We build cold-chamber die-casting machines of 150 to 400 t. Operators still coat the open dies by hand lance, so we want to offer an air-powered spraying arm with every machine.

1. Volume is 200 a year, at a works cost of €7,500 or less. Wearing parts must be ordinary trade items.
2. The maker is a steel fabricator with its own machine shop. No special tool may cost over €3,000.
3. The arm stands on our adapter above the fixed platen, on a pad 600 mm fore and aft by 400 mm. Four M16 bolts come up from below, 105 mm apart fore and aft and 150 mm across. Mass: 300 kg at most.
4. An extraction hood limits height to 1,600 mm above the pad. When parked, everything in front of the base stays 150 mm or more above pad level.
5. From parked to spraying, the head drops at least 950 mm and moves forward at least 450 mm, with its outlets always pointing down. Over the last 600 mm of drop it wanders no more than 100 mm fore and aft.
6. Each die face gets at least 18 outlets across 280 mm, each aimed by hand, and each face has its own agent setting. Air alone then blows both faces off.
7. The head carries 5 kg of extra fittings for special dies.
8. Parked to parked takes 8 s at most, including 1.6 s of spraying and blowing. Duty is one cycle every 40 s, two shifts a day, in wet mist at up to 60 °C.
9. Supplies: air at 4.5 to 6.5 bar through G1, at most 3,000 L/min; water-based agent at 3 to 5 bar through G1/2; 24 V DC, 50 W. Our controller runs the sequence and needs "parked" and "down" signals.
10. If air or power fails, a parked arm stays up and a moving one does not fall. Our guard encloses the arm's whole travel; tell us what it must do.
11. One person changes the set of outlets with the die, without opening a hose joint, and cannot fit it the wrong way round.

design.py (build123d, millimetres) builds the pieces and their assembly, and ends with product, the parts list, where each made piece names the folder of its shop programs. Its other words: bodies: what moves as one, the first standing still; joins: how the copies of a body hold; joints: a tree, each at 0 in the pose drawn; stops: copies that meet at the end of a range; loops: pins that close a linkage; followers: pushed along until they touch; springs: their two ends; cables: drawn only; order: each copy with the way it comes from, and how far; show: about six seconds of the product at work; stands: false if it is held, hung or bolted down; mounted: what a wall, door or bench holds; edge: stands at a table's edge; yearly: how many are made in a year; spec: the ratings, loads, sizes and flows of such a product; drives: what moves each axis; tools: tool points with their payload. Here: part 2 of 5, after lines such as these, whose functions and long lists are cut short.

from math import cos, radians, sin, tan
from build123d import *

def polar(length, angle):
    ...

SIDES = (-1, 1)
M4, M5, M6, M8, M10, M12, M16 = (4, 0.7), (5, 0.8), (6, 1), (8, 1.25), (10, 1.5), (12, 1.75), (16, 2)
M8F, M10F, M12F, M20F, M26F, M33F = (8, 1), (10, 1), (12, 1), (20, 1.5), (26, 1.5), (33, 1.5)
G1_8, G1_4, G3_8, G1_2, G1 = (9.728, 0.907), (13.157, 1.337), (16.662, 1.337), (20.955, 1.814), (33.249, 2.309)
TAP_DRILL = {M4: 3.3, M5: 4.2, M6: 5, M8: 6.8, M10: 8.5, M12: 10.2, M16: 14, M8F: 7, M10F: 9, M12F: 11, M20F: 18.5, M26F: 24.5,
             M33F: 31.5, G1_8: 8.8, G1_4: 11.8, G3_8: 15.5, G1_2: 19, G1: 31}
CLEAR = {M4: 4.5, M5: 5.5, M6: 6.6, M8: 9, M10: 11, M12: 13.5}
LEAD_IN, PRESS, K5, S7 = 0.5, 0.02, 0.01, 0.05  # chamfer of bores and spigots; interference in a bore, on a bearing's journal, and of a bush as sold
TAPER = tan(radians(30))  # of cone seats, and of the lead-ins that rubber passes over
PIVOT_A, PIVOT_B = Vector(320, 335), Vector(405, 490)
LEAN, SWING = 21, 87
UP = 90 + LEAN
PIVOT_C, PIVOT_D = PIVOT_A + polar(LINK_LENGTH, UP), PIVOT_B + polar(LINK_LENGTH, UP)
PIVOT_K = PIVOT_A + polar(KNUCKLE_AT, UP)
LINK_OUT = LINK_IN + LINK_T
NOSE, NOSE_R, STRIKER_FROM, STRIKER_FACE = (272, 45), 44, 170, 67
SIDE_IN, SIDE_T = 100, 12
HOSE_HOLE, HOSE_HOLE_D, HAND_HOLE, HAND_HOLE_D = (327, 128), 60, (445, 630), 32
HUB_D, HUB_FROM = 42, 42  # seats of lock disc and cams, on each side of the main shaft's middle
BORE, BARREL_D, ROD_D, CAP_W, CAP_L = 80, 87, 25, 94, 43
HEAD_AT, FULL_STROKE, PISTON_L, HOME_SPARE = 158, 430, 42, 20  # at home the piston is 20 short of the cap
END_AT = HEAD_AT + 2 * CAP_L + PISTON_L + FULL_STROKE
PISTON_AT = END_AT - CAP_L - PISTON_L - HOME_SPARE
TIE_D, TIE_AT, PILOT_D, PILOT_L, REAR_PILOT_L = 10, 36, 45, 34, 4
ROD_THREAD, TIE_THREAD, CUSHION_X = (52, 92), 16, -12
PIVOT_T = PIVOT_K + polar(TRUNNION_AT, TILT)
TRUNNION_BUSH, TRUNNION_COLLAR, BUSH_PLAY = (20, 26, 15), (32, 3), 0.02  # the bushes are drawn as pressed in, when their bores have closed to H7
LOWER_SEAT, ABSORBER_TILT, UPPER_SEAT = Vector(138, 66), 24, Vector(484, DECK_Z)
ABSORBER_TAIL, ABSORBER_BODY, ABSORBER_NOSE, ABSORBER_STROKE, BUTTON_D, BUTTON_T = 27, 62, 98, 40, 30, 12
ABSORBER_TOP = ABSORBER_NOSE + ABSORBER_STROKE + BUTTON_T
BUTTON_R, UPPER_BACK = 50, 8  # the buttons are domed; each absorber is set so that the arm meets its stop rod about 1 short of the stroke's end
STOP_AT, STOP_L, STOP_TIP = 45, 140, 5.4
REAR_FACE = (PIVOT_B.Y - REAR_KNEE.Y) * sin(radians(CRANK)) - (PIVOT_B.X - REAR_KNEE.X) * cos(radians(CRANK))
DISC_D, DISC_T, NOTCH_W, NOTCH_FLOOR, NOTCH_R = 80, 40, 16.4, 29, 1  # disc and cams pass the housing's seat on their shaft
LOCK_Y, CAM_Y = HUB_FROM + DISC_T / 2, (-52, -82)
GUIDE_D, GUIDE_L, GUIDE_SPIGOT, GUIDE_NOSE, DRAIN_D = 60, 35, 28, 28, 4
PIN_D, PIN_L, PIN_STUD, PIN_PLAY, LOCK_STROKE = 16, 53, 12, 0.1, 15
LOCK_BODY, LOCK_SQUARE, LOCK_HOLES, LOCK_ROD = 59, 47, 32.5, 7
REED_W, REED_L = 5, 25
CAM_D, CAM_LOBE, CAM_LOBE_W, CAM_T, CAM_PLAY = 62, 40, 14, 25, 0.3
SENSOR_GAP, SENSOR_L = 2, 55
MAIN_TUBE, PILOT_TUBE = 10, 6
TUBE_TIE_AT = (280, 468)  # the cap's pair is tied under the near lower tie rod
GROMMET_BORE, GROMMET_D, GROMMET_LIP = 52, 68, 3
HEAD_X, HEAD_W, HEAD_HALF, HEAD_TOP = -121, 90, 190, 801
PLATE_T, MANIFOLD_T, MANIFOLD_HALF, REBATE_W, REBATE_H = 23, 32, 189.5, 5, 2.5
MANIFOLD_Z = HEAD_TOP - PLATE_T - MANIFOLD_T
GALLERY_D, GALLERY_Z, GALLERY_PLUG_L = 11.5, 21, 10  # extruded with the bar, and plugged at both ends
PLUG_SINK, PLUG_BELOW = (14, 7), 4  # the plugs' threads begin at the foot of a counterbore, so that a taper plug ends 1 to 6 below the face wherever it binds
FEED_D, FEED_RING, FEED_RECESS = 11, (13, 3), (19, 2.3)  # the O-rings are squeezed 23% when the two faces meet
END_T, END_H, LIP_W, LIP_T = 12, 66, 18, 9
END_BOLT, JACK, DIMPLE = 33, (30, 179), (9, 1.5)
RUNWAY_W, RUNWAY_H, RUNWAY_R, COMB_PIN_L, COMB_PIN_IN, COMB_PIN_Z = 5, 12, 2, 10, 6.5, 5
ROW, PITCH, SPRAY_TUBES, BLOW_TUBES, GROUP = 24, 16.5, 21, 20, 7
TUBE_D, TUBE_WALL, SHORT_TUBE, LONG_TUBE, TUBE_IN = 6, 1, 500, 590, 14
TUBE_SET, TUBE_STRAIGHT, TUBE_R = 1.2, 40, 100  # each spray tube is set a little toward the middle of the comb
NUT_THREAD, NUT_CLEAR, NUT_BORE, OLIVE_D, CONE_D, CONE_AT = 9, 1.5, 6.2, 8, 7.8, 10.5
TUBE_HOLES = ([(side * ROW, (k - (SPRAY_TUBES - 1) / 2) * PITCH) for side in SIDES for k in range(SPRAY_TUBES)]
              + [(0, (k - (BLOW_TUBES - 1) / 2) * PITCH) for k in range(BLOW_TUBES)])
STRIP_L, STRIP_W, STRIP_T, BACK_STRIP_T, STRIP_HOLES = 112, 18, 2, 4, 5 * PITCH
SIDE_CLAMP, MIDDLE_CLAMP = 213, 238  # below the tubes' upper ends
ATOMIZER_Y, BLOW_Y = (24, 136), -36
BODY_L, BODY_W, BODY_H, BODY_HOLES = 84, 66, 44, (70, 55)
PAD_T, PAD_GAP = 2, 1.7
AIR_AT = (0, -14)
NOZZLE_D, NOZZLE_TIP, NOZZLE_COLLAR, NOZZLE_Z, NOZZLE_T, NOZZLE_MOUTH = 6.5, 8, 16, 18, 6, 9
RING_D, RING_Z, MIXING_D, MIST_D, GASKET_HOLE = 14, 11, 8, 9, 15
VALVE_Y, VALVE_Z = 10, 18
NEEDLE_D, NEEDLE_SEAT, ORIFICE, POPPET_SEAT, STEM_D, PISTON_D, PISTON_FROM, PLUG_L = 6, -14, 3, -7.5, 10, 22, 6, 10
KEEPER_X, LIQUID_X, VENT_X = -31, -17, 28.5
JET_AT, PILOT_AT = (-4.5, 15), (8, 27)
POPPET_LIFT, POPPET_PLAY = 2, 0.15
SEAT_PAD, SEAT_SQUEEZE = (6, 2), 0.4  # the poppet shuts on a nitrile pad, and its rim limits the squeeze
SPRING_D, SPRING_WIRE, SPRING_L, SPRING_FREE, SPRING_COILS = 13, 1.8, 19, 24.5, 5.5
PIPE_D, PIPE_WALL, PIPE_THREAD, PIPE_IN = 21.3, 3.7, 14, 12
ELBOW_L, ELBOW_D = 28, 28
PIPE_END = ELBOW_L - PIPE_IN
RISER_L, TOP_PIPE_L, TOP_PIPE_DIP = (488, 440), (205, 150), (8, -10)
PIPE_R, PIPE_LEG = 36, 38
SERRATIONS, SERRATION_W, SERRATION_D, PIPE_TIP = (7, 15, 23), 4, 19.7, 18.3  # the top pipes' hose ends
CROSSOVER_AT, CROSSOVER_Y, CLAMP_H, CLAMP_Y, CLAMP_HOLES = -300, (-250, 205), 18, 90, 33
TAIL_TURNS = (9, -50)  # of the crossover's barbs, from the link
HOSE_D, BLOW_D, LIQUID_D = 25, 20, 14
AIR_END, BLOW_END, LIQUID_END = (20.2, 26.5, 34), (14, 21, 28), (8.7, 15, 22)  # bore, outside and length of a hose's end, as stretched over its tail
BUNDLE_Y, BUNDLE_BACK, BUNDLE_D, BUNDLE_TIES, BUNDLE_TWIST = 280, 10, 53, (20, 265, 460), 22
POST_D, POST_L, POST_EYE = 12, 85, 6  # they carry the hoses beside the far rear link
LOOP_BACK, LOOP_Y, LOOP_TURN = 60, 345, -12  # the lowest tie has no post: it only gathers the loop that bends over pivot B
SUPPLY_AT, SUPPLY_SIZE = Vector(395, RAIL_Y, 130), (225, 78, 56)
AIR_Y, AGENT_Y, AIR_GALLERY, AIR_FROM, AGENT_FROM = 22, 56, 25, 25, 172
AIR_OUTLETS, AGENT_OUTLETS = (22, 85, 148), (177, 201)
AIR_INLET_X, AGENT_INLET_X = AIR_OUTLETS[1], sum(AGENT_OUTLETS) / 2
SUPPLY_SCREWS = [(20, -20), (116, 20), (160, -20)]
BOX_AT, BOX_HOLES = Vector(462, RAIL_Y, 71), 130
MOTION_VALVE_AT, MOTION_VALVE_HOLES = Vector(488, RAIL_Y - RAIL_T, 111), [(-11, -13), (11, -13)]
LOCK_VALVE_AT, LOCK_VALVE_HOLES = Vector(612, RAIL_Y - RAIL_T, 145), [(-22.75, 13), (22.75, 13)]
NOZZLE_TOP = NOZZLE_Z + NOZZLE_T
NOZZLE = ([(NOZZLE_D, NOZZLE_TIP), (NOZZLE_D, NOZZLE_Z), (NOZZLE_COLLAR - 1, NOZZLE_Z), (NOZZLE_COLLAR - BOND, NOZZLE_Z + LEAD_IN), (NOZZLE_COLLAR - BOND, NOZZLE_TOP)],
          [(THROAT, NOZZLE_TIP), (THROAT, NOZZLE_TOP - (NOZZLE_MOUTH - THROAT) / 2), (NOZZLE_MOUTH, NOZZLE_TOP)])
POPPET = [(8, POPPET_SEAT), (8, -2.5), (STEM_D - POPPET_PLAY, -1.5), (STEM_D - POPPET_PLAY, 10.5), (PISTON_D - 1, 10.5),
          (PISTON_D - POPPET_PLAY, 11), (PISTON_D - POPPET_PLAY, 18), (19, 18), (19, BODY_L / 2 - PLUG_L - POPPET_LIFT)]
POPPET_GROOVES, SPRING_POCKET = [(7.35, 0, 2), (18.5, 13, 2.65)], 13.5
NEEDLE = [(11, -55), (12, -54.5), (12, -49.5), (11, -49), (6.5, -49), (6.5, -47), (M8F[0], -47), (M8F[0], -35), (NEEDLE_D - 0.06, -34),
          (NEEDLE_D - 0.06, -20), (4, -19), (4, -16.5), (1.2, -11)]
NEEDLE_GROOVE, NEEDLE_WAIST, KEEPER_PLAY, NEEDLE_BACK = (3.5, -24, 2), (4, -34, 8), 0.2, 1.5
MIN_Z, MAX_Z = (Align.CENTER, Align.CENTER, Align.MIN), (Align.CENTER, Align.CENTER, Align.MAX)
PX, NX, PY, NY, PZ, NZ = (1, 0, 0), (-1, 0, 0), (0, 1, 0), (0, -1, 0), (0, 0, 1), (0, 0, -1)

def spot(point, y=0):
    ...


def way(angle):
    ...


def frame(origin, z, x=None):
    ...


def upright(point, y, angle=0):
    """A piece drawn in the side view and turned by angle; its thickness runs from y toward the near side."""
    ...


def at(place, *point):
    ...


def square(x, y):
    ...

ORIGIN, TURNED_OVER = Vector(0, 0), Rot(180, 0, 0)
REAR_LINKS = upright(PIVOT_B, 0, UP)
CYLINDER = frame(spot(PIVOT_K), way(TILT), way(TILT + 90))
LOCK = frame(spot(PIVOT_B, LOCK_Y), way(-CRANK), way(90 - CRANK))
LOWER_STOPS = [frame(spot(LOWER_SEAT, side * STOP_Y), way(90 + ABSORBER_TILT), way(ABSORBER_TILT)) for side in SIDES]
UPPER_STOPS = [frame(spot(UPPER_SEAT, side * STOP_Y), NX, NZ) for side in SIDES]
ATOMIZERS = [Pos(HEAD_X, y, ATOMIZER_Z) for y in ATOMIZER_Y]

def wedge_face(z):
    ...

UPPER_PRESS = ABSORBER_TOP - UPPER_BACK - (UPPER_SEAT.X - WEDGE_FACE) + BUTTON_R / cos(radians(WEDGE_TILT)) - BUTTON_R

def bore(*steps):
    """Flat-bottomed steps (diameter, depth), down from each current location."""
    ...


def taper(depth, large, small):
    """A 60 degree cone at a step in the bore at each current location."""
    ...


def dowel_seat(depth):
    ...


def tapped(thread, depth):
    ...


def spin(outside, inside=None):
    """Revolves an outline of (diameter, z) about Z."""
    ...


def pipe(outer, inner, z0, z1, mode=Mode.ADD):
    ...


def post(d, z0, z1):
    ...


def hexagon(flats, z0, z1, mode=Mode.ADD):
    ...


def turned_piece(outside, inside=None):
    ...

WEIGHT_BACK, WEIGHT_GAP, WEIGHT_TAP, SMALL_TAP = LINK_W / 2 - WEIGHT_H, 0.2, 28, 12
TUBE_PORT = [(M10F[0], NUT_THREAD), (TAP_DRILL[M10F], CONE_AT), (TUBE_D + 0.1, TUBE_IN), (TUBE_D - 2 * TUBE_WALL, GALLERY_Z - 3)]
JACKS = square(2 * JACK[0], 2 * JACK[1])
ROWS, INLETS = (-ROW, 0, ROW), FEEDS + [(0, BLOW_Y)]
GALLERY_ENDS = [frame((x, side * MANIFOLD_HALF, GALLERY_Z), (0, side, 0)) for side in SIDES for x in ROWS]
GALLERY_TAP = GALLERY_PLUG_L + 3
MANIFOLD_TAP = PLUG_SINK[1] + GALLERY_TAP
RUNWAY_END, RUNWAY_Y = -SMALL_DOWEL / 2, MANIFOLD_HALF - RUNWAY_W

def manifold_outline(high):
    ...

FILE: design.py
def make_manifold():
    with BuildPart() as manifold:
        with BuildSketch(Plane.XZ):
            Polygon(*manifold_outline(MANIFOLD_T), align=None)
            with Locations(*[(x, GALLERY_Z) for x in ROWS]):
                Circle(GALLERY_D / 2, mode=Mode.SUBTRACT)
        extrude(amount=MANIFOLD_HALF, both=True)
        with Locations(*GALLERY_ENDS):
            tapped(G1_4, MANIFOLD_TAP)
            bore(PLUG_SINK)
        with Locations(*[frame((*p, 0), NZ) for p in TUBE_HOLES]):
            bore(*TUBE_PORT)
            taper(CONE_AT, CONE_D, TUBE_PORT[2][0])
        with BuildSketch():
            with Locations(*[(RUNWAY_END, side * (RUNWAY_Y + RUNWAY_W)) for side in SIDES]):
                RectangleRounded(HEAD_W, 2 * RUNWAY_W, RUNWAY_R, align=(Align.MIN, Align.CENTER))
        extrude(amount=RUNWAY_H, mode=Mode.SUBTRACT)
        with Locations(*[(*p, MANIFOLD_T) for p in INLETS]):
            bore(FEED_RECESS, (FEED_D, MANIFOLD_T - GALLERY_Z))
        with Locations(*[frame((*p, 0), NZ) for p in JACKS]):
            bore(DIMPLE)
    return manifold.part


END_CLAMP_HOLES = [frame((side * END_BOLT, END_T, -PLATE_T / 2), PY) for side in SIDES]
LIP_HOLES = [frame((side * JACK[0], JACK[1] - HEAD_HALF, -END_H), NZ) for side in SIDES]
COMB_PIN = frame((0, 0, COMB_PIN_Z - PLATE_T - MANIFOLD_T), NY)


def make_end_clamp():
    """y = 0 is the head plate's end, z = 0 its top."""
    with BuildPart() as clamp:
        Box(HEAD_W, END_T, END_H, align=(Align.CENTER, Align.MIN, Align.MAX))
        with Locations((0, 0, -END_H)):
            Box(HEAD_W, LIP_W, LIP_T, align=(Align.CENTER, Align.MAX, Align.MIN))
        with Locations(*END_CLAMP_HOLES):
            bore((CLEAR[M8], END_T))
        with Locations(*LIP_HOLES):
            bore((M8[0], LIP_T))
        with Locations(COMB_PIN):
            bore(*dowel_seat(COMB_PIN_IN))
    return clamp.part


def bent_tube(d, wall, first, radius, angle, last):
    """Along x from the origin, then bent toward +y."""
    with BuildPart() as tube:
        with BuildLine() as path:
            Line((0, 0), (first, 0))
            arc = JernArc((first, 0), (1, 0), radius, angle)
            Line(arc @ 1, arc @ 1 + polar(last, angle))
        with BuildSketch(Plane.YZ) as section:
            Circle(d / 2)
            Circle(d / 2 - wall, mode=Mode.SUBTRACT)
        sweep(section.sketch, path.line)
    return tube.part


def spray_tube(length):
    return bent_tube(TUBE_D, TUBE_WALL, TUBE_STRAIGHT, TUBE_R, TUBE_SET, length - TUBE_STRAIGHT - TUBE_R * radians(TUBE_SET))


def make_short_tube():
    return spray_tube(SHORT_TUBE)


def make_long_tube():
    return spray_tube(LONG_TUBE)


def make_blow_tube():
    with BuildPart() as tube:
        pipe(TUBE_D, TUBE_D - 2 * TUBE_WALL, 0, SHORT_TUBE)
    return tube.part


def strip(thick, hole):
    with BuildPart() as piece:
        with BuildSketch():
            RectangleRounded(STRIP_L, STRIP_W, 2)
        extrude(amount=thick)
        with GridLocations(STRIP_HOLES, 0, 2, 1):
            Hole(hole / 2)
    return piece.part


def make_clamp_strip():
    return strip(STRIP_T, CLEAR[M4])


def make_back_strip():
    return strip(BACK_STRIP_T, M4[0])


# Steps (diameter, depth) of the atomizer's bores; cones as depth, large and small diameter
AIR_PORT = [(G1_2[0], PIPE_IN + 3), (TAP_DRILL[G1_2], BODY_H - NOZZLE_TOP), (NOZZLE_COLLAR, BODY_H - NOZZLE_Z), (RING_D, BODY_H - RING_Z), (MIXING_D, BODY_H)]
LIQUID_PORT = [(G1_8[0], 9), (TAP_DRILL[G1_8], 11), (ORIFICE, BODY_H - VALVE_Z)]
NEEDLE_BORE = [(M8F[0], 9), (TAP_DRILL[M8F], 13.5), (NEEDLE_D, BODY_L / 2 + NEEDLE_SEAT), (ORIFICE, BODY_L / 2 + POPPET_SEAT)]
POPPET_BORE = [(M26F[0], PLUG_L + 2.5), (TAP_DRILL[M26F], PLUG_L + 5), (PISTON_D, BODY_L / 2 - PISTON_FROM), (STEM_D, BODY_L / 2 - POPPET_SEAT)]
CROSS_BORE = [(M6[0], 8), (TAP_DRILL[M6], BODY_W / 2 - AIR_AT[1] - 2)]
KEEPER_BORE, VENT_BORE = (M4[0], BODY_H - VALVE_Z), (2, BODY_H - VALVE_Z - 11)
NEEDLE_CONE = (NEEDLE_BORE[1][1], NEEDLE_D + 0.8, NEEDLE_D)
PISTON_CONE, STEM_CONE = (POPPET_BORE[1][1], PISTON_D + 2, PISTON_D), (POPPET_BORE[2][1], STEM_D + 1.4, STEM_D)
NOZZLE_CONE, OUTLET_CONE = (AIR_PORT[1][1], NOZZLE_COLLAR + 0.6, NOZZLE_COLLAR), (0, MIST_D, MIXING_D)
CROSS_HOLES = [frame((x, BODY_W / 2, z), PY) for x, z in (JET_AT, PILOT_AT)]  # agent to the nozzle, and air to the piston
KEEPER = Pos(KEEPER_X, VALVE_Y, BODY_H)


def make_atomizer_body():
    with BuildPart() as body:
        Box(BODY_L, BODY_W, BODY_H, align=MIN_Z)
        with Locations(*square(*BODY_HOLES)):
            Hole(CLEAR[M5] / 2)
        with Locations((*AIR_AT, BODY_H)):
            bore(*AIR_PORT)
            taper(*NOZZLE_CONE)
        with Locations(frame((*AIR_AT, 0), NZ)):
            taper(*OUTLET_CONE)
        with Locations(frame((-BODY_L / 2, VALVE_Y, VALVE_Z), NX)):
            bore(*NEEDLE_BORE)
            taper(*NEEDLE_CONE)
        with Locations(frame((BODY_L / 2, VALVE_Y, VALVE_Z), PX)):
            bore(*POPPET_BORE)
            taper(*PISTON_CONE)
            taper(*STEM_CONE)
        with Locations((LIQUID_X, VALVE_Y, BODY_H)):
            bore(*LIQUID_PORT)
        with Locations((VENT_X, VALVE_Y, BODY_H)):
            bore(VENT_BORE)
        with Locations(KEEPER):
            bore(KEEPER_BORE)
        with Locations(*CROSS_HOLES):
            bore(*CROSS_BORE)
    return body.part


def make_air_nozzle():
    return turned_piece(*NOZZLE)


def make_atomizer_gasket():
    with BuildPart() as gasket:
        with BuildSketch():
            RectangleRounded(BODY_L, BODY_W, 2)
            with Locations(AIR_AT):
                Circle(GASKET_HOLE / 2, mode=Mode.SUBTRACT)
            with Locations(*square(*BODY_HOLES)):
                Circle(CLEAR[M5] / 2, mode=Mode.SUBTRACT)
        extrude(amount=PAD_T)
    return gasket.part


PAD_POCKET = (SEAT_PAD[0] + 0.1, SEAT_PAD[1] - SEAT_SQUEEZE)


def make_poppet():
    with BuildPart() as poppet:
        spin(POPPET)
        for floor, z, width in POPPET_GROOVES:
            pipe(PISTON_D + 1, floor, z, z + width, Mode.SUBTRACT)
        with Locations((0, 0, POPPET[-1][1])):
            bore((SPRING_POCKET, SPRING_L - POPPET_LIFT))
        with Locations(frame((0, 0, POPPET_SEAT), NZ)):
            bore(PAD_POCKET)
    return poppet.part


def make_seat_pad():
    with BuildPart() as pad:
        post(SEAT_PAD[0], 0, SEAT_PAD[1])
    return pad.part


def make_poppet_spring():
    with BuildPart() as spring:
        pipe(SPRING_D, SPRING_D - 2 * SPRING_WIRE, 0, SPRING_L)
    return spring.part


def make_needle():
    with BuildPart() as needle:
        spin(NEEDLE)
        for floor, z, width in (NEEDLE_GROOVE, NEEDLE_WAIST):
            pipe(NEEDLE_D + 1, floor, z, z + width, Mode.SUBTRACT)
    return needle.part


# Pipes and supply

def pipe_outline(length):
    end = [(G1_2[0] - 2, 0), (G1_2[0], 1), (G1_2[0], PIPE_THREAD + 3), (PIPE_D, PIPE_THREAD + 3.5)]
    return end + [(d, length - z) for d, z in end[::-1]], [(PIPE_D - 2 * PIPE_WALL, z) for z in (0, length)]


CROSSOVER_L = CROSSOVER_Y[1] - CROSSOVER_Y[0] - 2 * PIPE_END


def make_near_riser():
    return turned_piece(*pipe_outline(RISER_L[0]))


def make_far_riser():
    return turned_piece(*pipe_outline(RISER_L[1]))


def make_crossover_pipe():
    return turned_piece(*pipe_outline(CROSSOVER_L))


def top_pipe(length):
    mouth = Vector(length + PIPE_R, PIPE_R + PIPE_LEG)
    with BuildPart() as piece:
        add(bent_tube(PIPE_D, PIPE_WALL, length, PIPE_R, 90, PIPE_LEG))
        with BuildSketch(Plane.YZ):  # G1/2 thread
            Circle(PIPE_D)
            Circle(G1_2[0] / 2, mode=Mode.SUBTRACT)
        extrude(amount=PIPE_THREAD, mode=Mode.SUBTRACT)
        with BuildSketch(Plane(mouth)):  # lead-in and serrations for the hose
            Polygon((PIPE_TIP / 2, 0), (PIPE_D / 2 + 1, (PIPE_TIP / 2 - PIPE_D / 2 - 1) / TAPER), (PIPE_D / 2 + 1, 0), align=None)
            with Locations(*[(SERRATION_D / 2, -depth) for depth in SERRATIONS]):
                Rectangle(PIPE_WALL, SERRATION_W, align=(Align.MIN, Align.MAX))
        revolve(axis=Axis(mouth, PY), mode=Mode.SUBTRACT)
    return piece.part


def make_near_top_pipe():
    return top_pipe(TOP_PIPE_L[0])


def make_far_top_pipe():
    return top_pipe(TOP_PIPE_L[1])


POST_HOLE = frame((POST_D / 2, 0, BUNDLE_Y - LINK_OUT - BUNDLE_D / 2 - 0.5), PX)


def make_hose_post():
    with BuildPart() as piece:
        post(POST_D, 0, POST_L)
        with Locations(POST_HOLE):
            Hole(POST_EYE / 2)
    return piece.part


SUPPLY_L, SUPPLY_W, SUPPLY_TOP = SUPPLY_SIZE[0], SUPPLY_SIZE[1], SUPPLY_SIZE[2] / 2
AIR_INLET = [(G1[0], 19), (TAP_DRILL[G1], 24), (AIR_GALLERY, SUPPLY_W - AIR_Y)]
AIR_WAY = [*AIR_INLET[:2], (AIR_GALLERY, SUPPLY_L - AIR_FROM)]
AGENT_INLET = [(G1_2[0], 15), (TAP_DRILL[G1_2], SUPPLY_W - AGENT_Y + 2)]
AGENT_WAY = [(G1_4[0], GALLERY_TAP), (TAP_DRILL[G1_4], SUPPLY_L - AGENT_FROM)]
SUPPLY_PORTS = [((x, AIR_Y), G1_2, 15) for x in AIR_OUTLETS] + [((x, AGENT_Y), G1_8, 9) for x in AGENT_OUTLETS]
AIR_MOUTH, AGENT_MOUTH = frame((AIR_INLET_X, SUPPLY_W, 0), PY), frame((AGENT_INLET_X, SUPPLY_W, 0), PY, PZ)
AIR_TAIL, AGENT_TAIL = [frame((SUPPLY_L, y, 0), PX) for y in (AIR_Y, AGENT_Y)]
SUPPLY_HOLES = [frame((x, SUPPLY_W, z), PY) for x, z in SUPPLY_SCREWS]


def make_supply_block():
    with BuildPart() as block:
        Box(*SUPPLY_SIZE, align=(Align.MIN, Align.MIN, Align.CENTER))
        for place, steps in ((AIR_MOUTH, AIR_INLET), (AGENT_MOUTH, AGENT_INLET), (AIR_TAIL, AIR_WAY), (AGENT_TAIL, AGENT_WAY)):
            with Locations(place):
                bore(*steps)
        for point, thread, depth in SUPPLY_PORTS:
            with Locations((*point, SUPPLY_TOP)):
                bore((thread[0], depth), (TAP_DRILL[thread], SUPPLY_TOP))
        with Locations(*SUPPLY_HOLES):
            bore((CLEAR[M6], SUPPLY_W))
    return block.part


# Bought parts

def make_hex_bolt(d, length):  # ISO 4017
    flats, high = {8: (13, 5.3), 10: (16, 6.4), 12: (18, 7.5)}[d]
    with BuildPart() as bolt:
        hexagon(flats, 0, high)
        post(d, -length, 0)
    return bolt.part


def make_cap_screw(d, length):  # ISO 4762
    head, key = {4: (7, 3), 5: (8.5, 4), 6: (10, 5), 8: (13, 6), 10: (16, 8)}[d]
    with BuildPart() as screw:
        spin([(d, -length), (d, 0), (head, 0), (head, 0.9 * d), (head - 0.2 * d, d)])
        hexagon(key, 0.45 * d, d, Mode.SUBTRACT)
    return screw.part


SUNK_HEAD = {8: 17.9, 10: 22.4}


def make_countersunk_screw(d, length):  # ISO 10642
    with BuildPart() as screw:
        spin([(d, -length), (d, (d - SUNK_HEAD[d]) / 2), (SUNK_HEAD[d], 0)])
        hexagon(d / 2 + 1, -0.4 * d, 0, Mode.SUBTRACT)
    return screw.part


def make_button_screw():  # ISO 7380 M4 x 12
    with BuildPart() as screw:
        spin([(4, -12), (4, 0), (7.6, 0), (7.6, 0.4), (6.4, 1.4), (4, 2.2)])
        hexagon(2.5, 0.9, 2.2, Mode.SUBTRACT)
    return screw.part


def make_set_screw(d, length):  # ISO 4026
    with BuildPart() as screw:
        spin([(d - 1.2, -length), (d, 0.6 - length), (d, 0)])
        hexagon(d / 2, -0.4 * d, 0, Mode.SUBTRACT)
    return screw.part


def make_nut(d, flats, high):
    with BuildPart() as nut:
        hexagon(flats, 0, high)
        Hole(d / 2)
    return nut.part


def make_dowel(d, length):  # ISO 2338
    return turned_piece([(d - 1, 0), (d, 0.5), (d, length - 0.5), (d - 1, length)])


def make_stop_rod():
    return turned_piece([(2 * STOP_TIP, -STOP_L), (M12[0], 0.6 - STOP_L), (M12[0], -0.6), (2 * STOP_TIP, 0)])


def make_key(key, square_end=False):  # DIN 6885 A, or AB with a square end toward +x
    with BuildPart() as piece:
        with BuildSketch():
            SlotOverall(key[2], key[0])
            if square_end:
                Rectangle(key[2] / 2, key[0], align=(Align.MIN, Align.CENTER))
        extrude(amount=key[1])
    return piece.part


def make_ring(inner, outer, width):
    with BuildPart() as ring:
        pipe(outer, inner, 0, width)
    return ring.part


def raceway(bearing, play=0):
    """The groove in the inner ring; the balls in it locate the shaft both ways."""
    d, outer, width = bearing
    land, floor = d + 0.32 * (outer - d) + play, d + 0.2 * (outer - d) + play
    return [(land, 0.3 * width), (floor, 0.42 * width), (floor, 0.58 * width), (land, 0.7 * width)]


def make_inner_ring(bearing):
    d, outer, width = bearing
    groove = raceway(bearing)
    return turned_piece([(groove[0][0], 0), *groove, (groove[0][0], width)], [(d + 1.2, 0), (d, 0.6), (d, width - 0.6), (d + 1.2, width)])


def make_outer_ring(bearing):
    d, outer, width = bearing
    balls, land = raceway(bearing, 0.05), outer - 0.3 * (outer - d)
    return turned_piece([(outer - 1.2, 0), (outer, 0.6), (outer, width - 0.6), (outer - 1.2, width)],
                        [(land, 0), (land, 0.3), (balls[0][0], 0.3), *balls, (balls[0][0], width - 0.3), (land, width - 0.3), (land, width)])


def make_lip_seal(seal):
    d, outer, width = seal
    return turned_piece([(outer, 0), (outer, width)], [(outer - 3, 0), (outer - 3, width - 2), (d + 3, width - 2), (d + 3, 1), (d, 1.5), (d + 1.5, width)])


def make_flanged_bush():
    d, outer, length = TRUNNION_BUSH
    collar, thick = TRUNNION_COLLAR
    return turned_piece([(outer + S7, thick - length), (outer + S7, 0), (collar, 0), (collar, thick)], [(d + BUSH_PLAY, thick - length), (d + BUSH_PLAY, thick)])


def make_o_ring(d, cord):
    with BuildPart() as ring:
        Torus((d + cord) / 2, cord / 2)
    return ring.part


PORT_AT = (HEAD_AT + CAP_L / 2, END_AT - CAP_L / 2)
TIE_ENDS = (HEAD_AT + CAP_L - TIE_THREAD, END_AT - CAP_L + TIE_THREAD)


def cylinder_end(z0, port, inner_face):
    with BuildSketch(Plane.XY.offset(z0)) as section:
        RectangleRounded(CAP_W, CAP_W, 8)
    extrude(section.sketch, amount=CAP_L)
    with Locations(frame((-CAP_W / 2, 0, port), NX)):
        bore((G3_8[0], 12), (9, CAP_W / 2 - 16))
    with Locations(frame((CUSHION_X, CAP_W / 2, port), PY)):
        bore((M10F[0], 10))
    with Locations(inner_face):
        with Locations((-24, 0)):
            bore((9, CAP_L / 2))
        with Locations(*square(2 * TIE_AT, 2 * TIE_AT)):
            bore((M10[0], TIE_THREAD + 2))


def make_cylinder_head():
    with BuildPart() as head:
        cylinder_end(HEAD_AT, PORT_AT[0], Pos(0, 0, HEAD_AT + CAP_L))
        post(PILOT_D, HEAD_AT - PILOT_L, HEAD_AT)
        with Locations((0, 0, HEAD_AT)):
            Hole(ROD_D / 2 + 0.03)
        with Locations(*[frame((*p, HEAD_AT), NZ) for p in square(2 * TIE_AT, 2 * TIE_AT)]):
            bore((M10[0], TIE_THREAD))
    return head.part


def make_cylinder_cap():
    with BuildPart() as cap:
        cylinder_end(END_AT - CAP_L, PORT_AT[1], Pos(0, 0, END_AT - CAP_L) * TURNED_OVER)
        post(PILOT_D, END_AT, END_AT + REAR_PILOT_L)
        with Locations(*[(*p, END_AT) for p in square(2 * TIE_AT, 2 * TIE_AT)]):
            bore((16, 2), (M10[0], TIE_THREAD))
    return cap.part


def make_cushion_screw():
    with BuildPart() as screw:
        hexagon(19, 0, 6)
        post(M10F[0], -8, 12)
        hexagon(4, 8, 12, Mode.SUBTRACT)
    return screw.part


def make_cylinder_barrel():
    with BuildPart() as barrel:
        pipe(BARREL_D, BORE, HEAD_AT + CAP_L, END_AT - CAP_L)
    return barrel.part


def make_tie_rod():
    with BuildPart() as rod:
        post(TIE_D, *TIE_ENDS)
    return rod.part


def make_piston_rod():
    return turned_piece([(M20F[0], ROD_THREAD[0]), (M20F[0], ROD_THREAD[1]), (ROD_D, ROD_THREAD[1]), (ROD_D, PISTON_AT),
                         (BORE - 0.06, PISTON_AT), (BORE - 0.06, PISTON_AT + PISTON_L)])


def make_absorber_body():
    with BuildPart() as body:
        post(M33F[0], -ABSORBER_TAIL, ABSORBER_BODY)
        with Locations((0, 0, ABSORBER_BODY)):
            bore((10.1, ABSORBER_BODY - 10))
    return body.part


def make_absorber_nose():
    return turned_piece([(M33F[0], ABSORBER_BODY), (M33F[0], ABSORBER_NOSE - 2), (M33F[0] - 4, ABSORBER_NOSE)], [(10.1, ABSORBER_BODY), (10.1, ABSORBER_NOSE)])


def make_absorber_rod():
    with BuildPart() as rod:
        post(10, ABSORBER_BODY - 10, ABSORBER_TOP - BUTTON_T)
    return rod.part


def make_absorber_button():
    with BuildPart() as button:
        post(BUTTON_D, ABSORBER_TOP - BUTTON_T, ABSORBER_TOP + 1)
        with Locations(frame((0, 0, ABSORBER_TOP - BUTTON_R), PX, NZ)):
            Sphere(BUTTON_R, mode=Mode.INTERSECT)
    return button.part


LOCK_PORT = 8


def make_lock_cylinder():
    """Its front face lies on z = 0, and the rod comes out toward -z."""
    with BuildPart() as body:
        with BuildSketch():
            RectangleRounded(LOCK_SQUARE, LOCK_SQUARE, 4)
        extrude(amount=LOCK_BODY)
        with Locations(*square(LOCK_HOLES, LOCK_HOLES)):
            Hole(5.1 / 2)
        with Locations(TURNED_OVER):
            bore((12.06, 20 + LOCK_STROKE))
        with Locations(frame((-LOCK_SQUARE / 2, 0, LOCK_PORT), NX)):
            bore((G1_8[0], 8))
        with GridLocations(0, LOCK_SQUARE - REED_W, 1, 2):
            Box(REED_W, REED_W, LOCK_BODY, align=MIN_Z, mode=Mode.SUBTRACT)
    return body.part


def make_lock_switch():
    with BuildPart() as switch:
        Box(REED_W, REED_W, REED_L, align=MAX_Z)
    return switch.part


def make_lock_rod():
    with BuildPart() as rod:
        post(12, -LOCK_ROD - LOCK_STROKE, 20)
        with Locations(frame((0, 0, -LOCK_ROD - LOCK_STROKE), NZ)):
            bore((M8[0], 14))
    return rod.part


def make_sensor():
    return turned_piece([(M12F[0], 0), (M12F[0], SENSOR_L - 10), (9, SENSOR_L - 10), (9, SENSOR_L)])

def make_tube_nut():  # DIN 3871
    with BuildPart() as nut:
        hexagon(10, 0, 5)
        post(M10F[0], -NUT_THREAD, 0)
        Hole(NUT_BORE / 2)
        with Locations(frame((0, 0, -NUT_THREAD), NZ)):
            taper(0, OLIVE_D, NUT_BORE)
    return nut.part


def make_olive():  # DIN 3862, as swaged; z runs into the port from its mouth
    cone, nut, seat = (OLIVE_D - NUT_BORE) / 2 / TAPER, NUT_THREAD - NUT_CLEAR, CONE_AT - (OLIVE_D - CONE_D) / 2 / TAPER
    return turned_piece([(NUT_BORE, nut - cone), (OLIVE_D, nut), (OLIVE_D, seat), (NUT_BORE, seat + cone)], [(TUBE_D, nut - cone), (TUBE_D, seat + cone)])


def make_plug():
    with BuildPart() as plug:
        spin([(M26F[0], -PLUG_L), (M26F[0], 0), (31, 0), (31, 3), (29, 4)])
        hexagon(12, -3, 4, Mode.SUBTRACT)
    return plug.part


def make_gallery_plug():  # DIN 906 R1/4
    with BuildPart() as plug:
        post(G1_4[0], -GALLERY_PLUG_L, 0)
        hexagon(7, -5, 0, Mode.SUBTRACT)
    return plug.part


def make_pipe_elbow():
    """Ports toward -z and +x."""
    with BuildPart() as elbow:
        Sphere(ELBOW_D / 2 - 0.5)
        for port in (frame((0, 0, 0), NZ), frame((0, 0, 0), PX)):
            with Locations(port):
                Cylinder(ELBOW_D / 2, ELBOW_L, align=MIN_Z)
            with Locations(port * Pos(0, 0, ELBOW_L)):
                Cylinder(ELBOW_D / 2 + 1.5, 7, align=MAX_Z)
        with Locations(frame((0, 0, -ELBOW_L), NZ), frame((ELBOW_L, 0, 0), PX)):
            bore((G1_2[0], PIPE_IN + 2), (16, ELBOW_L + 4))
    return elbow.part


# Thread, its length, across flats, hexagon's height, tail's diameter and length, waterway
AIR_BARB, BLOW_BARB, LIQUID_BARB = (G1_2, 13, 26, 8, 20.5, 34, 14.6), (G3_8, 8, 19, 7, 14.3, 28, 10), (G1_8, 7, 14, 5, 9, 22, 6)
BLOW_VALVE_BARB = (G1_2, 13, 26, 8, 14.3, 28, 10)


def make_barb(size):
    thread, length, flats, high, tail, tail_l, passage = size
    with BuildPart() as barb:
        post(thread[0], -length, 0)
        hexagon(flats, 0, high)
        spin([(tail - 1, high), *[p for k in range(1, 4) for p in ((tail - 1, high + k * tail_l / 4), (tail, high + k * tail_l / 4))], (tail - 1.5, high + tail_l)])
        Hole(passage / 2)
    return barb.part


# Thread, its length, across flats, hexagon's height, waterway
UNION, PORT_NIPPLE, REDUCER = (G1_2, 12, 30, 22, 15), (G3_8, 10, 19, 24, 10), (G1, 14, 36, 10, 8)
REDUCED = (G1_4, 9)


def make_nipple(size):
    thread, length, flats, high, passage = size
    with BuildPart() as nipple:
        post(thread[0], -length, high + length)
        hexagon(flats, 0, high)
        Hole(passage / 2)
    return nipple.part


def make_reducing_nipple():
    (thread, length, flats, high, passage), (small, small_l) = REDUCER, REDUCED
    with BuildPart() as nipple:
        post(thread[0], -length, 0)
        hexagon(flats, 0, high)
        post(small[0], high, high + small_l)
        Hole(passage / 2)
    return nipple.part


# Thread, its length, across flats, body, height or reach, tube
PUSH_10, PUSH_6, LOCK_PUSH = (G1_4, 7, 17, 16.8, 24, MAIN_TUBE), (G1_8, 6, 13, 11.8, 19, PILOT_TUBE), (G1_4, 7, 17, 11.8, 19, PILOT_TUBE)
ELBOW_10, REGULATOR = (G1_4, 7, 16, 18, 27, MAIN_TUBE), (G1_4, 7, 17, 20, 30, MAIN_TUBE)
ELBOW_HIGH = {ELBOW_10: 16.5, REGULATOR: 36}
BANJO_H, BANJO_BRANCH, BANJO_REACH, CHECK_REACH, SWITCH_BANJO_H, SWITCH_REACH = 26, 10, 24, 30, 22, 18
# The rod throttle's sockets, as height and tube. They are swivelled forward, so that the rocking moves them across their loop and not along it
THROTTLE_SOCKETS, THROTTLE_REACH, ROD_SWIVEL = [(20, MAIN_TUBE), (34, PILOT_TUBE)], 40, -150


def make_push_fitting(size):
    thread, length, flats, body, high, tube = size
    with BuildPart() as fitting:
        spin([(thread[0], -length), (thread[0], 0), (body, 0), (body, high - 3), (tube + 3, high - 3), (tube + 3, high)],
             [(tube - 2.5, -length), (tube - 2.5, 4), (tube, 4), (tube, high)])
        hexagon(flats, 0, 5)
        Hole((tube - 2.5) / 2)
    return fitting.part


def make_push_elbow(size, tee=False):
    """Its socket points toward +x; a tee has a second one toward -x."""
    thread, length, flats, body, reach, tube = size
    high, back = ELBOW_HIGH[size], reach if tee else body / 2
    with BuildPart() as elbow:
        spin([(thread[0], -length), (thread[0], 0), (body - 2, 0), (body - 2, high)])
        hexagon(flats, 0, 5)
        with Locations(frame((-back, 0, high), PX)):
            Cylinder(body / 2, reach + back, align=MIN_Z)
        with Locations(frame((reach, 0, high), PX)):
            bore((tube, reach - 6), (tube - 2, reach + (reach if tee else tube / 2 - 1)))
        if tee:
            with Locations(frame((-reach, 0, high), NX)):
                bore((tube, reach - 6))
        with Locations(frame((0, 0, -length), NZ)):
            bore((tube - 2.5, length + high))
    return elbow.part


def make_lowering_regulator():
    """An elbow with a locked adjuster behind its outlet."""
    with BuildPart() as regulator:
        add(make_push_elbow(REGULATOR))
        with Locations(frame((-REGULATOR[3] / 2, 0, ELBOW_HIGH[REGULATOR]), NX)):
            Cylinder(9, 18, align=MIN_Z)
            Cylinder(3, 26, align=MIN_Z)
            with Locations((0, 0, 24)):
                Cylinder(7, 9, align=MIN_Z)
    return regulator.part


def pilot_branch(z, reach):
    """A push-in socket toward +x."""
    with Locations(frame((reach, 0, z), PX)):
        Cylinder(6.4, reach, align=MAX_Z)
        bore((PILOT_TUBE, 13), (PILOT_TUBE - 2, reach))


def make_pilot_banjo():
    with BuildPart() as banjo:
        spin([(G1_4[0], -7), (G1_4[0], 0), (18, 0), (18, BANJO_H - 8)])
        hexagon(17, BANJO_H - 8, BANJO_H)
        pilot_branch(BANJO_BRANCH, BANJO_REACH)
        with Locations((0, 0, BANJO_H)):
            bore((G1_4[0], 9), (8, BANJO_H + 7))
    return banjo.part


def make_switch_banjo():
    with BuildPart() as banjo:
        spin([(G1_4[0], -7), (G1_4[0], 0), (18, 0), (18, SWITCH_BANJO_H - 4)])
        hexagon(17, SWITCH_BANJO_H - 4, SWITCH_BANJO_H)
        with Locations(frame((SWITCH_REACH, 0, BANJO_BRANCH), PX)):
            Cylinder(7, SWITCH_REACH, align=MAX_Z)
            bore((G1_8[0], 9), (4, SWITCH_REACH))
        with Locations((0, 0, SWITCH_BANJO_H)):
            bore((G1_4[0], 9), (8, SWITCH_BANJO_H + 7))
    return banjo.part


def make_cap_check():
    high = PORT_NIPPLE[3]
    with BuildPart() as valve:
        add(make_nipple(PORT_NIPPLE))
        pipe(28, PORT_NIPPLE[4], 4, high - 4)
        pilot_branch(high / 2, CHECK_REACH)
        with Locations(frame((-12, 0, high / 2), NX)):  # bleed button
            Cylinder(3, 7, align=MIN_Z)
        Hole(PORT_NIPPLE[4] / 2)
    return valve.part


def make_rod_throttle():
    """Needle with knob and lock nut over the port; the check valve's socket and the pilot's point toward +x."""
    with BuildPart() as valve:
        spin([(G3_8[0], -9), (G3_8[0], 0), (21, 0), (21, 42), (6, 42), (6, 50), (15, 50), (15, 58)])
        hexagon(22, 0, 6)
        hexagon(12, 42, 46)
        for z, tube in THROTTLE_SOCKETS:
            with Locations(frame((THROTTLE_REACH, 0, z), PX)):
                Cylinder(tube / 2 + 4, THROTTLE_REACH, align=MAX_Z)
                bore((tube, 1.8 * tube))
        with Locations(frame((0, 0, -9), NZ)):
            bore((9, 30))
    return valve.part


def make_flat_silencer():
    with BuildPart() as silencer:
        post(G1_8[0], -6, 6)
        hexagon(13, 0, 4)
    return silencer.part


def make_silencer(thread, d, length):
    with BuildPart() as silencer:
        spin([(thread[0], -7), (thread[0], 0), (d - 1, 0), (d - 1, 0.7 * length), (0.7 * d, length)])
        hexagon(d, 0, 0.2 * length)
    return silencer.part


THROTTLE_H, EXHAUST_H, EXHAUST_W = 52, 50, 40


def make_speed_controller():
    """Flow along z; the knob points along +x."""
    with BuildPart() as valve:
        with BuildSketch():
            RectangleRounded(44, 28, 4)
        extrude(amount=THROTTLE_H)
        with Locations(frame((0, 0, THROTTLE_H / 2), PX)):
            Cylinder(12, 52, align=MIN_Z)
        with Locations(TURNED_OVER, Pos(0, 0, THROTTLE_H)):
            bore((G3_8[0], 12), (9, THROTTLE_H))
    return valve.part


def make_speed_knob():
    with BuildPart() as knob:
        spin([(20, 52), (20, 56), (32, 56), (32, 72), (28, 74)])
        with Locations((0, 0, 56)), PolarLocations(16.5, 12):
            Cylinder(2, 18, align=MIN_Z, mode=Mode.SUBTRACT)
    return knob.part


def make_exhaust_valve():
    """Cylinder port at z = 0, supply toward -y, exhaust toward +y."""
    with BuildPart() as valve:
        with BuildSketch():
            RectangleRounded(34, EXHAUST_W, 6)
        extrude(amount=EXHAUST_H)
        with Locations(TURNED_OVER):
            bore((G3_8[0], 12), (9, EXHAUST_H - 8))
        with Locations(frame((0, -EXHAUST_W / 2, 20), NY)):
            bore((G1_4[0], 9), (7, EXHAUST_W / 2))
        with Locations(frame((0, EXHAUST_W / 2, EXHAUST_H - 14), PY)):
            bore((G3_8[0], 9), (7, EXHAUST_W / 2))
    return valve.part


PLUG_IN, PLUG_THREAD = 8, 10  # M12 connectors, A-coded, to IEC 61076-2-101: how far they screw together, and the thread's length


def device_plug(length):
    """The M12 plug of a coil or switch, with its tip at each current location."""
    Cylinder(M12F[0] / 2, PLUG_THREAD, align=MAX_Z)
    with Locations((0, 0, -PLUG_THREAD)):
        Cylinder(7, length - PLUG_THREAD, align=MAX_Z)


PROCESS_H, PROCESS_COIL, PROCESS_PLUG_L = 66, (26, 72), 30
PROCESS_PLUG = frame((PROCESS_COIL[1] - 8, 0, PROCESS_H / 2 - PROCESS_PLUG_L), NZ)
COIL_TURNS = (0, 30, 0, -90)  # their plugs point clear of the inlets


def make_process_valve():
    """Flow along z; the coil points along +x."""
    with BuildPart() as valve:
        post(30, 0, PROCESS_H)
        with Locations(frame((6, 0, PROCESS_H / 2), PX)):
            Box(42, 42, PROCESS_COIL[0] - 6, align=MIN_Z)
        with Locations(TURNED_OVER, Pos(0, 0, PROCESS_H)):
            bore((G1_2[0], 14), (15, PROCESS_H))
    return valve.part


def make_process_coil():
    with BuildPart() as coil:
        with Locations(frame((PROCESS_COIL[0], 0, PROCESS_H / 2), PX)):
            Cylinder(15, PROCESS_COIL[1] - PROCESS_COIL[0], align=MIN_Z)
        with Locations(PROCESS_PLUG):
            device_plug(PROCESS_PLUG_L)
    return coil.part


# Length, height, thickness, outlets and supply-side ports as (x, thread), mounting holes and their size
MOTION_VALVE_SIZE = (87, 35, 22, [(-11.25, G1_4), (11.25, G1_4)], [(0, G1_4), (-19.5, G1_8), (19.5, G1_8)], MOTION_VALVE_HOLES, 4.3)
LOCK_VALVE_SIZE = (54.5, 35, 22, [(0, G1_4)], [(9.75, G1_4), (-9.75, G1_8)], LOCK_VALVE_HOLES, 4.3)
COIL_L, COIL_PLUG = 51, 22


def make_spool_valve(size):
    length, tall, thick, outlets, inlets, holes, hole_d = size
    with BuildPart() as valve:
        Box(length, tall, thick, align=MIN_Z)
        with Locations(*holes):
            Hole(hole_d / 2)
        for side, ports in ((1, outlets), (-1, inlets)):
            for x, thread in ports:
                with Locations(frame((x, side * tall / 2, thick / 2), (0, side, 0))):
                    bore((thread[0], 8))
    return valve.part


def spool_plug(size):
    return Pos(-size[0] / 2 - COIL_L + 14, 0, size[2] + COIL_PLUG)


def make_spool_coil(size):
    length, tall, thick = size[:3]
    with BuildPart() as coil:
        with Locations((-length / 2, 0)):
            Box(COIL_L, tall - 4, thick, align=(Align.MAX, Align.CENTER, Align.MIN))
        chamfer(coil.edges().filter_by(Axis.X), 2)
        with Locations(spool_plug(size)):
            device_plug(COIL_PLUG)
    return coil.part


FILTER_W = 40


def make_filter_regulator():
    with BuildPart() as unit:
        Box(FILTER_W, FILTER_W, 36)
        spin([(10, -86), (10, -78), (28, -76), (34, -66), (34, -18)])
        spin([(32, 18), (30, 44), (26, 44), (26, 66), (22, 68)])
        with Locations(*[frame((0, side * FILTER_W / 2, 0), (0, side, 0)) for side in SIDES]):
            bore((G1_4[0], 10), (8, FILTER_W / 2))
        with Locations(frame((FILTER_W / 2, 0, 0), PX)):
            bore((G1_8[0], 10), (4, FILTER_W / 2))
    return unit.part


def make_gauge():
    with BuildPart() as gauge:
        spin([(G1_8[0], -8), (G1_8[0], 8), (39, 8), (39, 34)])
        hexagon(14, 0, 8)
    return gauge.part


SWITCH_BODY, SWITCH_PLUG_L = 46, 20
SWITCH_PLUG = Pos(0, 0, SWITCH_BODY + SWITCH_PLUG_L)


def make_pressure_switch():
    with BuildPart() as switch:
        spin([(G1_8[0], -7), (G1_8[0], 0), (20, 0), (20, SWITCH_BODY - 2), (14, SWITCH_BODY)])
        hexagon(22, 0, 12)
        with Locations(SWITCH_PLUG):
            device_plug(SWITCH_PLUG_L)
    return switch.part


def make_strainer():
    with BuildPart() as strainer:
        spin([(G1_2[0], -12), (G1_2[0], 0), (26, 0), (26, 58)])
        hexagon(27, 44, 58)
        with Locations(frame((0, 0, 34), (1, 0, -1))):
            Cylinder(10, 36, align=MIN_Z)
        with Locations((0, 0, 58)):
            bore((G1_2[0], 13), (14, 70))
    return strainer.part


BOX_T, PLUG_H, SPLITTER_H, SPLIT_PITCH = 18, 40, 46, 20
SOCKET_H = PLUG_H - PLUG_IN
SOCKETS = [(x, y) for y in (13, -13) for x in (-45, -15, 15, 45)]


def make_distribution_box():
    with BuildPart() as box:
        with BuildSketch():
            RectangleRounded(150, 52, 6)
        extrude(amount=BOX_T)
        with Locations(*[(*p, BOX_T) for p in SOCKETS]):
            bore((M12F[0], 9))
        with GridLocations(BOX_HOLES, 0, 2, 1):
            Hole(CLEAR[M4] / 2)
        with Locations(frame((75, 0, BOX_T + 0.5), PX)):  # M23 trunk connector, 19 poles
            Cylinder(11.5, 24, align=MIN_Z)
        with Locations(frame((99, 0, BOX_T + 0.5), PX)):
            bore((19, 14))
    return box.part


PLUG_NUT = [(M12F[0], -PLUG_IN), (M12F[0], 0), (15, 0), (15, 14), (13, 14)]


def make_lead_plug():
    return turned_piece([*PLUG_NUT, (13, 28), (8, PLUG_H)])


def make_lead_socket():
    """z = 0 is the tip of the plug that it takes."""
    with BuildPart() as socket:
        spin([(15, -PLUG_IN), (15, 6), (13, 6), (13, 20), (8, SOCKET_H)])
        with Locations(frame((0, 0, -PLUG_IN), NZ)):
            bore((M12F[0], PLUG_IN))
    return socket.part


def make_splitter():
    """One plug below, and two sockets side by side along x."""
    with BuildPart() as splitter:
        spin([*PLUG_NUT, (13, SPLITTER_H / 2)])
        with BuildSketch(Plane.XY.offset(SPLITTER_H / 2)):
            SlotCenterToCenter(SPLIT_PITCH, 15)
        extrude(amount=SPLITTER_H / 2)
        with Locations((0, 0, SPLITTER_H)), GridLocations(SPLIT_PITCH, 0, 2, 1):
            bore((M12F[0], 9))
    return splitter.part


def make_pipe_clamp_half():  # DIN 3015, for 21.3 pipe; the pipe lies along y through the origin
    with BuildPart() as half:
        with Locations((0, 0, 0.3)):
            Box(48, 30, CLAMP_H - 0.3, align=MIN_Z)
        with Locations(frame((0, 0, 0), PY)):
            Hole(PIPE_D / 2)
        with GridLocations(CLAMP_HOLES, 0, 2, 1):
            Hole(CLEAR[M6] / 2)
    return half.part


CLIP_AT = 12


def make_hose_clip(end, band):
    with BuildPart() as clip:
        Cylinder(end[1] / 2 + 0.8, band)
        with Locations(frame((end[1] / 2 + 4.5, 0, 0), PY)):
            Cylinder(4.5, band + 4)
            Cylinder(3.5, band + 6, align=MIN_Z)
        Hole(end[1] / 2)
    return clip.part


def make_loop_clip(size):
    """What it holds runs along y, and the legs lie toward +x."""
    d, wall, leg, width, reach, screw = size
    with BuildPart() as clip:
        with BuildSketch(Plane.XZ):
            Rectangle(reach + screw[0] + 1, 2 * leg, align=(Align.MIN, Align.MIN))
            with Locations((0, d / 2 + wall)):
                Circle(d / 2 + wall)
                Circle(d / 2, mode=Mode.SUBTRACT)
        extrude(amount=width / 2, both=True)
        with Locations((reach, 0)):
            Hole(CLEAR[screw] / 2)
    return clip.part


def make_grommet():
    """The plate lies between z = 0 and its thickness."""
    return turned_piece([(GROMMET_D - 2, -GROMMET_LIP), (GROMMET_D, 0), (HOSE_HOLE_D, 0), (HOSE_HOLE_D, SIDE_T), (GROMMET_D, SIDE_T), (GROMMET_D - 2, SIDE_T + GROMMET_LIP)],
                        [(GROMMET_BORE + 4, -GROMMET_LIP), (GROMMET_BORE, 0), (GROMMET_BORE, SIDE_T), (GROMMET_BORE + 4, SIDE_T + GROMMET_LIP)])


TIE_T, TIE_W, BESIDE_RISER = 1.3, 4.8, (PIPE_D + LIQUID_D) / 2 + 0.4


def make_riser_tie(hose_d, beside):
    """Round the riser and a hose, which lies toward +x."""
    with BuildPart() as tie:
        with BuildSketch():
            reach = beside - (PIPE_D - hose_d) / 2 + 1
            with Locations((reach / 2, 0)):
                SlotCenterToCenter(reach, PIPE_D + 2 * TIE_T)
                with Locations((0, PIPE_D / 2 + 3)):
                    Rectangle(8, 5)
                SlotCenterToCenter(reach, PIPE_D, mode=Mode.SUBTRACT)
        extrude(amount=TIE_W)
    return tie.part


def make_bundle_tie(d):
    with BuildPart() as tie:
        pipe(d + 2 * TIE_T, d, -TIE_W / 2, TIE_W / 2)
        with Locations((d / 2 + 3, 0)):
            Box(5, 8, 8)
    return tie.part


TIED_TUBES = [Vector(-(TIE_D + MAIN_TUBE) / 2, 0), polar((TIE_D + PILOT_TUBE) / 2, -128)]  # from the tie rod's axis


def make_tube_tie():
    """Round a tie rod and the two tubes under it."""
    with BuildPart() as tie:
        with BuildSketch():
            with BuildSketch(mode=Mode.PRIVATE) as held:
                Polygon(TIED_TUBES[0], TIED_TUBES[1] + Vector(0, (MAIN_TUBE - PILOT_TUBE) / 2), ORIGIN, align=None)
            offset(held.sketch, TIE_D / 2 + TIE_T)
            with Locations(TIED_TUBES[0] / 2 + Vector(0, TIE_D / 2 + 3)):
                Rectangle(8, 5)
            offset(held.sketch, TIE_D / 2, mode=Mode.SUBTRACT)
        extrude(amount=TIE_W / 2, both=True)
    return tie.part


# Where the pieces lie

def stop_rod_top():
    """How high the lower rods stand, so that the strikers' pads land on them at the end of the swing."""
    normal = polar(1, UP + SWING + 90)
    gaps = [STRIKER_FACE - (LOWER_SEAT + polar(STOP_AT + edge, ABSORBER_TILT) - PIVOT_A).dot(normal) for edge in (-STOP_TIP, STOP_TIP)]
    return min(gap / polar(1, 90 + ABSORBER_TILT).dot(normal) for gap in gaps)


def tube_top(x, y):
    return Vector(HEAD_X + x, y, MANIFOLD_Z + TUBE_IN)


def set_tubes(x, y, toward, down):
    """On a spray tube, down from its upper end; x runs along the tube and y the way it is set."""
    bend = TUBE_STRAIGHT + TUBE_R * tan(radians(TUBE_SET / 2))
    return frame(tube_top(x, y), Vector(NZ).cross(Vector(toward)), NZ) * Pos(bend, 0) * Rot(0, 0, TUBE_SET) * Pos(down - bend, 0)


def round_riser(n, z, angle):
    return Location((RISERS[n].position.X, RISERS[n].position.Y, z), angle)


STOPS = LOWER_STOPS + UPPER_STOPS
ABSORBERS = LOWER_STOPS + [place * Pos(0, 0, -UPPER_BACK) for place in UPPER_STOPS]
PRESSED = (0, 0, UPPER_PRESS, UPPER_PRESS)
PLUNGERS = [place * Pos(0, 0, -press) for place, press in zip(ABSORBERS, PRESSED)]
STOP_TOPS = [stop_rod_top()] * 2 + [UPPER_SEAT.X - wedge_face(UPPER_SEAT.Y - STOP_AT + STOP_TIP)] * 2
MAIN_ENDS = [(pivot, side) for pivot in (PIVOT_A, PIVOT_B) for side in SIDES]
TOP_ENDS = [(pivot, side) for pivot in (PIVOT_C, PIVOT_D) for side in SIDES]
LINK_ENDS = MAIN_ENDS + TOP_ENDS + [(PIVOT_K, side) for side in SIDES]
TRUNNIONS = [frame(spot(PIVOT_T, side * SIDE_IN), (0, -side, 0), PX) for side in SIDES]
LOCK_FACE = LOCK * Pos(0, 0, REAR_FACE + GUIDE_L)
LOCK_FITTING = LOCK_FACE * frame((-LOCK_SQUARE / 2, 0, LOCK_PORT), NX)
LOCK_SWITCHES = [LOCK_FACE * Pos(0, side * (LOCK_SQUARE - REED_W) / 2, LOCK_BODY - out) for side, out in zip(SIDES, (0, LOCK_STROKE))]
CAMS = [upright(PIVOT_B, -HUB_FROM - k * CAM_T, UP) for k in (0, 1)]
DISC_PLACE = upright(PIVOT_B, LOCK_Y + DISC_T / 2, UP)

ROD_PORT = CYLINDER * frame((-CAP_W / 2, 0, PORT_AT[0]), NX, PZ) * Rot(0, 0, ROD_SWIVEL)
CAP_PORT = CYLINDER * frame((-CAP_W / 2, 0, PORT_AT[1]), NX, PZ)
CAP_CHECK = CAP_PORT * Rot(0, 0, 180)
THROTTLE = CAP_PORT * Pos(0, 0, PORT_NIPPLE[3])
EXHAUST = THROTTLE * Pos(0, 0, THROTTLE_H + PORT_NIPPLE[3]) * Rot(0, 0, 180)
CAP_ELBOW = EXHAUST * frame((0, -EXHAUST_W / 2, 20), NY, polar(1, 0) + Vector(0, 0, -0.9))
TUBE_TIES = [CYLINDER * Pos(-TIE_AT, TIE_AT, length) for length in TUBE_TIE_AT]

SHORT_SPOTS = [(x, y) for x, y in TUBE_HOLES if x and abs(y) > GROUP * PITCH / 2]
LONG_SPOTS = [(x, y) for x, y in TUBE_HOLES if x and abs(y) < GROUP * PITCH / 2]
BLOW_SPOTS = [(x, y) for x, y in TUBE_HOLES if not x]
TUBE_SPOTS = SHORT_SPOTS + LONG_SPOTS + BLOW_SPOTS
CLAMPS = ([frame(tube_top(0, side * (BLOW_TUBES - GROUP) * PITCH / 2) - Vector(0, 0, SIDE_CLAMP), NX, PY) for side in SIDES]
          + [set_tubes(row * ROW, side * GROUP * PITCH, (0, -side, 0), SIDE_CLAMP) * frame((0, 0, 0), (0, 0, -row * side), PY) for row in SIDES for side in SIDES]
          + [set_tubes(row * ROW, 0, (-row, 0, 0), MIDDLE_CLAMP) * frame((0, 0, 0), NY, PZ) for row in SIDES])
END_CLAMPS = [Location((HEAD_X, side * HEAD_HALF, HEAD_TOP), (0, 0, 90 - 90 * side)) for side in SIDES]
VALVE_LINES = [place * frame((0, VALVE_Y, VALVE_Z), PX) for place in ATOMIZERS]
NEEDLES = [line * Pos(0, 0, -NEEDLE_BACK) for line in VALVE_LINES]
LIQUID_BARBS = [place * Pos(LIQUID_X, VALVE_Y, BODY_H) for place in ATOMIZERS]
RISERS = [place * Pos(*AIR_AT, BODY_H - PIPE_IN) for place in ATOMIZERS]
TOP_ELBOWS = [riser * Location((0, 0, length + PIPE_END), (0, 0, 90 * side)) for riser, length, side in zip(RISERS, RISER_L, SIDES)]
TOP_PIPES = [frame(at(elbow, PIPE_END, 0), Vector(0, side, 0).cross(way(-dip)), (0, side, 0)) for elbow, dip, side in zip(TOP_ELBOWS, TOP_PIPE_DIP, SIDES)]
LIQUID_SIDE = 125  # where the liquid hose lies round its riser
CROSSOVER = REAR_LINKS * Pos(CROSSOVER_AT, WEIGHT_BACK - CLAMP_H)
PIPE_CLAMPS = [CROSSOVER * frame((0, 0, -side * CLAMP_Y), NY, PX) for side in SIDES]
TAIL_ELBOWS = [frame(CROSSOVER.position + Vector(0, y, 0), (0, side, 0), way(UP + turn)) for y, side, turn in zip(CROSSOVER_Y, SIDES, TAIL_TURNS)]
TAIL_BARBS = [elbow * frame((ELBOW_L, 0, 0), PX) for elbow in TAIL_ELBOWS]
BUNDLE = [frame(at(REAR_LINKS, x, -back, -y), way(UP + turn), way(UP + turn - 90))
          for x, (back, y, turn) in zip(BUNDLE_TIES, [(LOOP_BACK, LOOP_Y, LOOP_TURN)] + 2 * [(BUNDLE_BACK, BUNDLE_Y, 0)])]
TOP_TIE, TOP_TIE_D = frame((-85, 135, 1350), NY, way(-45)), 35

SUPPLY = Pos(SUPPLY_AT)
UNIONS = [SUPPLY * Location((x, AIR_Y, SUPPLY_TOP), 90) for x in AIR_OUTLETS] + [SUPPLY * AGENT_MOUTH]
PROCESS_VALVES = [union * Pos(0, 0, UNION[3]) for union in UNIONS]
PROCESS_COILS = [valve * Pos(0, 0, PROCESS_H / 2) * Rot(turn, 0, 0) * Pos(0, 0, -PROCESS_H / 2) for valve, turn in zip(PROCESS_VALVES, COIL_TURNS)]
*VALVE_BARBS, STRAINER = [valve * Location((0, 0, PROCESS_H), 180) for valve in PROCESS_VALVES]
AGENT_BARBS = [SUPPLY * Location((x, AGENT_Y, SUPPLY_TOP), -90) for x in AGENT_OUTLETS]
BLOW_BARBS = [Pos(HEAD_X, BLOW_Y, HEAD_TOP), VALVE_BARBS[1]]
AIR_ENDS = ([place * frame((length + PIPE_R, PIPE_R + PIPE_LEG - AIR_END[2], 0), PY, (0, 0, -side)) for place, length, side in zip(TOP_PIPES, TOP_PIPE_L, SIDES)]
            + [barb * Pos(0, 0, AIR_BARB[3]) for barb in TAIL_BARBS + VALVE_BARBS[::2]])
BLOW_ENDS = [barb * Pos(0, 0, size[3]) for barb, size in zip(BLOW_BARBS, (BLOW_BARB, BLOW_VALVE_BARB))]
LIQUID_ENDS = [barb * Pos(0, 0, LIQUID_BARB[3]) for barb in LIQUID_BARBS + AGENT_BARBS]
FILTER = Location(at(SUPPLY * AIR_TAIL, 0, 0, REDUCER[3] + FILTER_W / 2), 90)
BOX = frame(BOX_AT, PY, PX)
SPLITTERS = [BOX * Location((*p, BOX_T), 90) for p in SOCKETS[:4]]
PLUGS = [place * Pos(side * SPLIT_PITCH / 2, 0, SPLITTER_H) for place in SPLITTERS for side in SIDES] + [BOX * Pos(*p, BOX_T) for p in SOCKETS[4:]]


def valve_port(place, size, x, side, turn=PX):
    return place * frame((x, side * size[1] / 2, size[2] / 2), (0, side, 0), turn)


SWIVEL = 20  # the elbow and the tee of the short tube from the filter splay, so that it bends gently
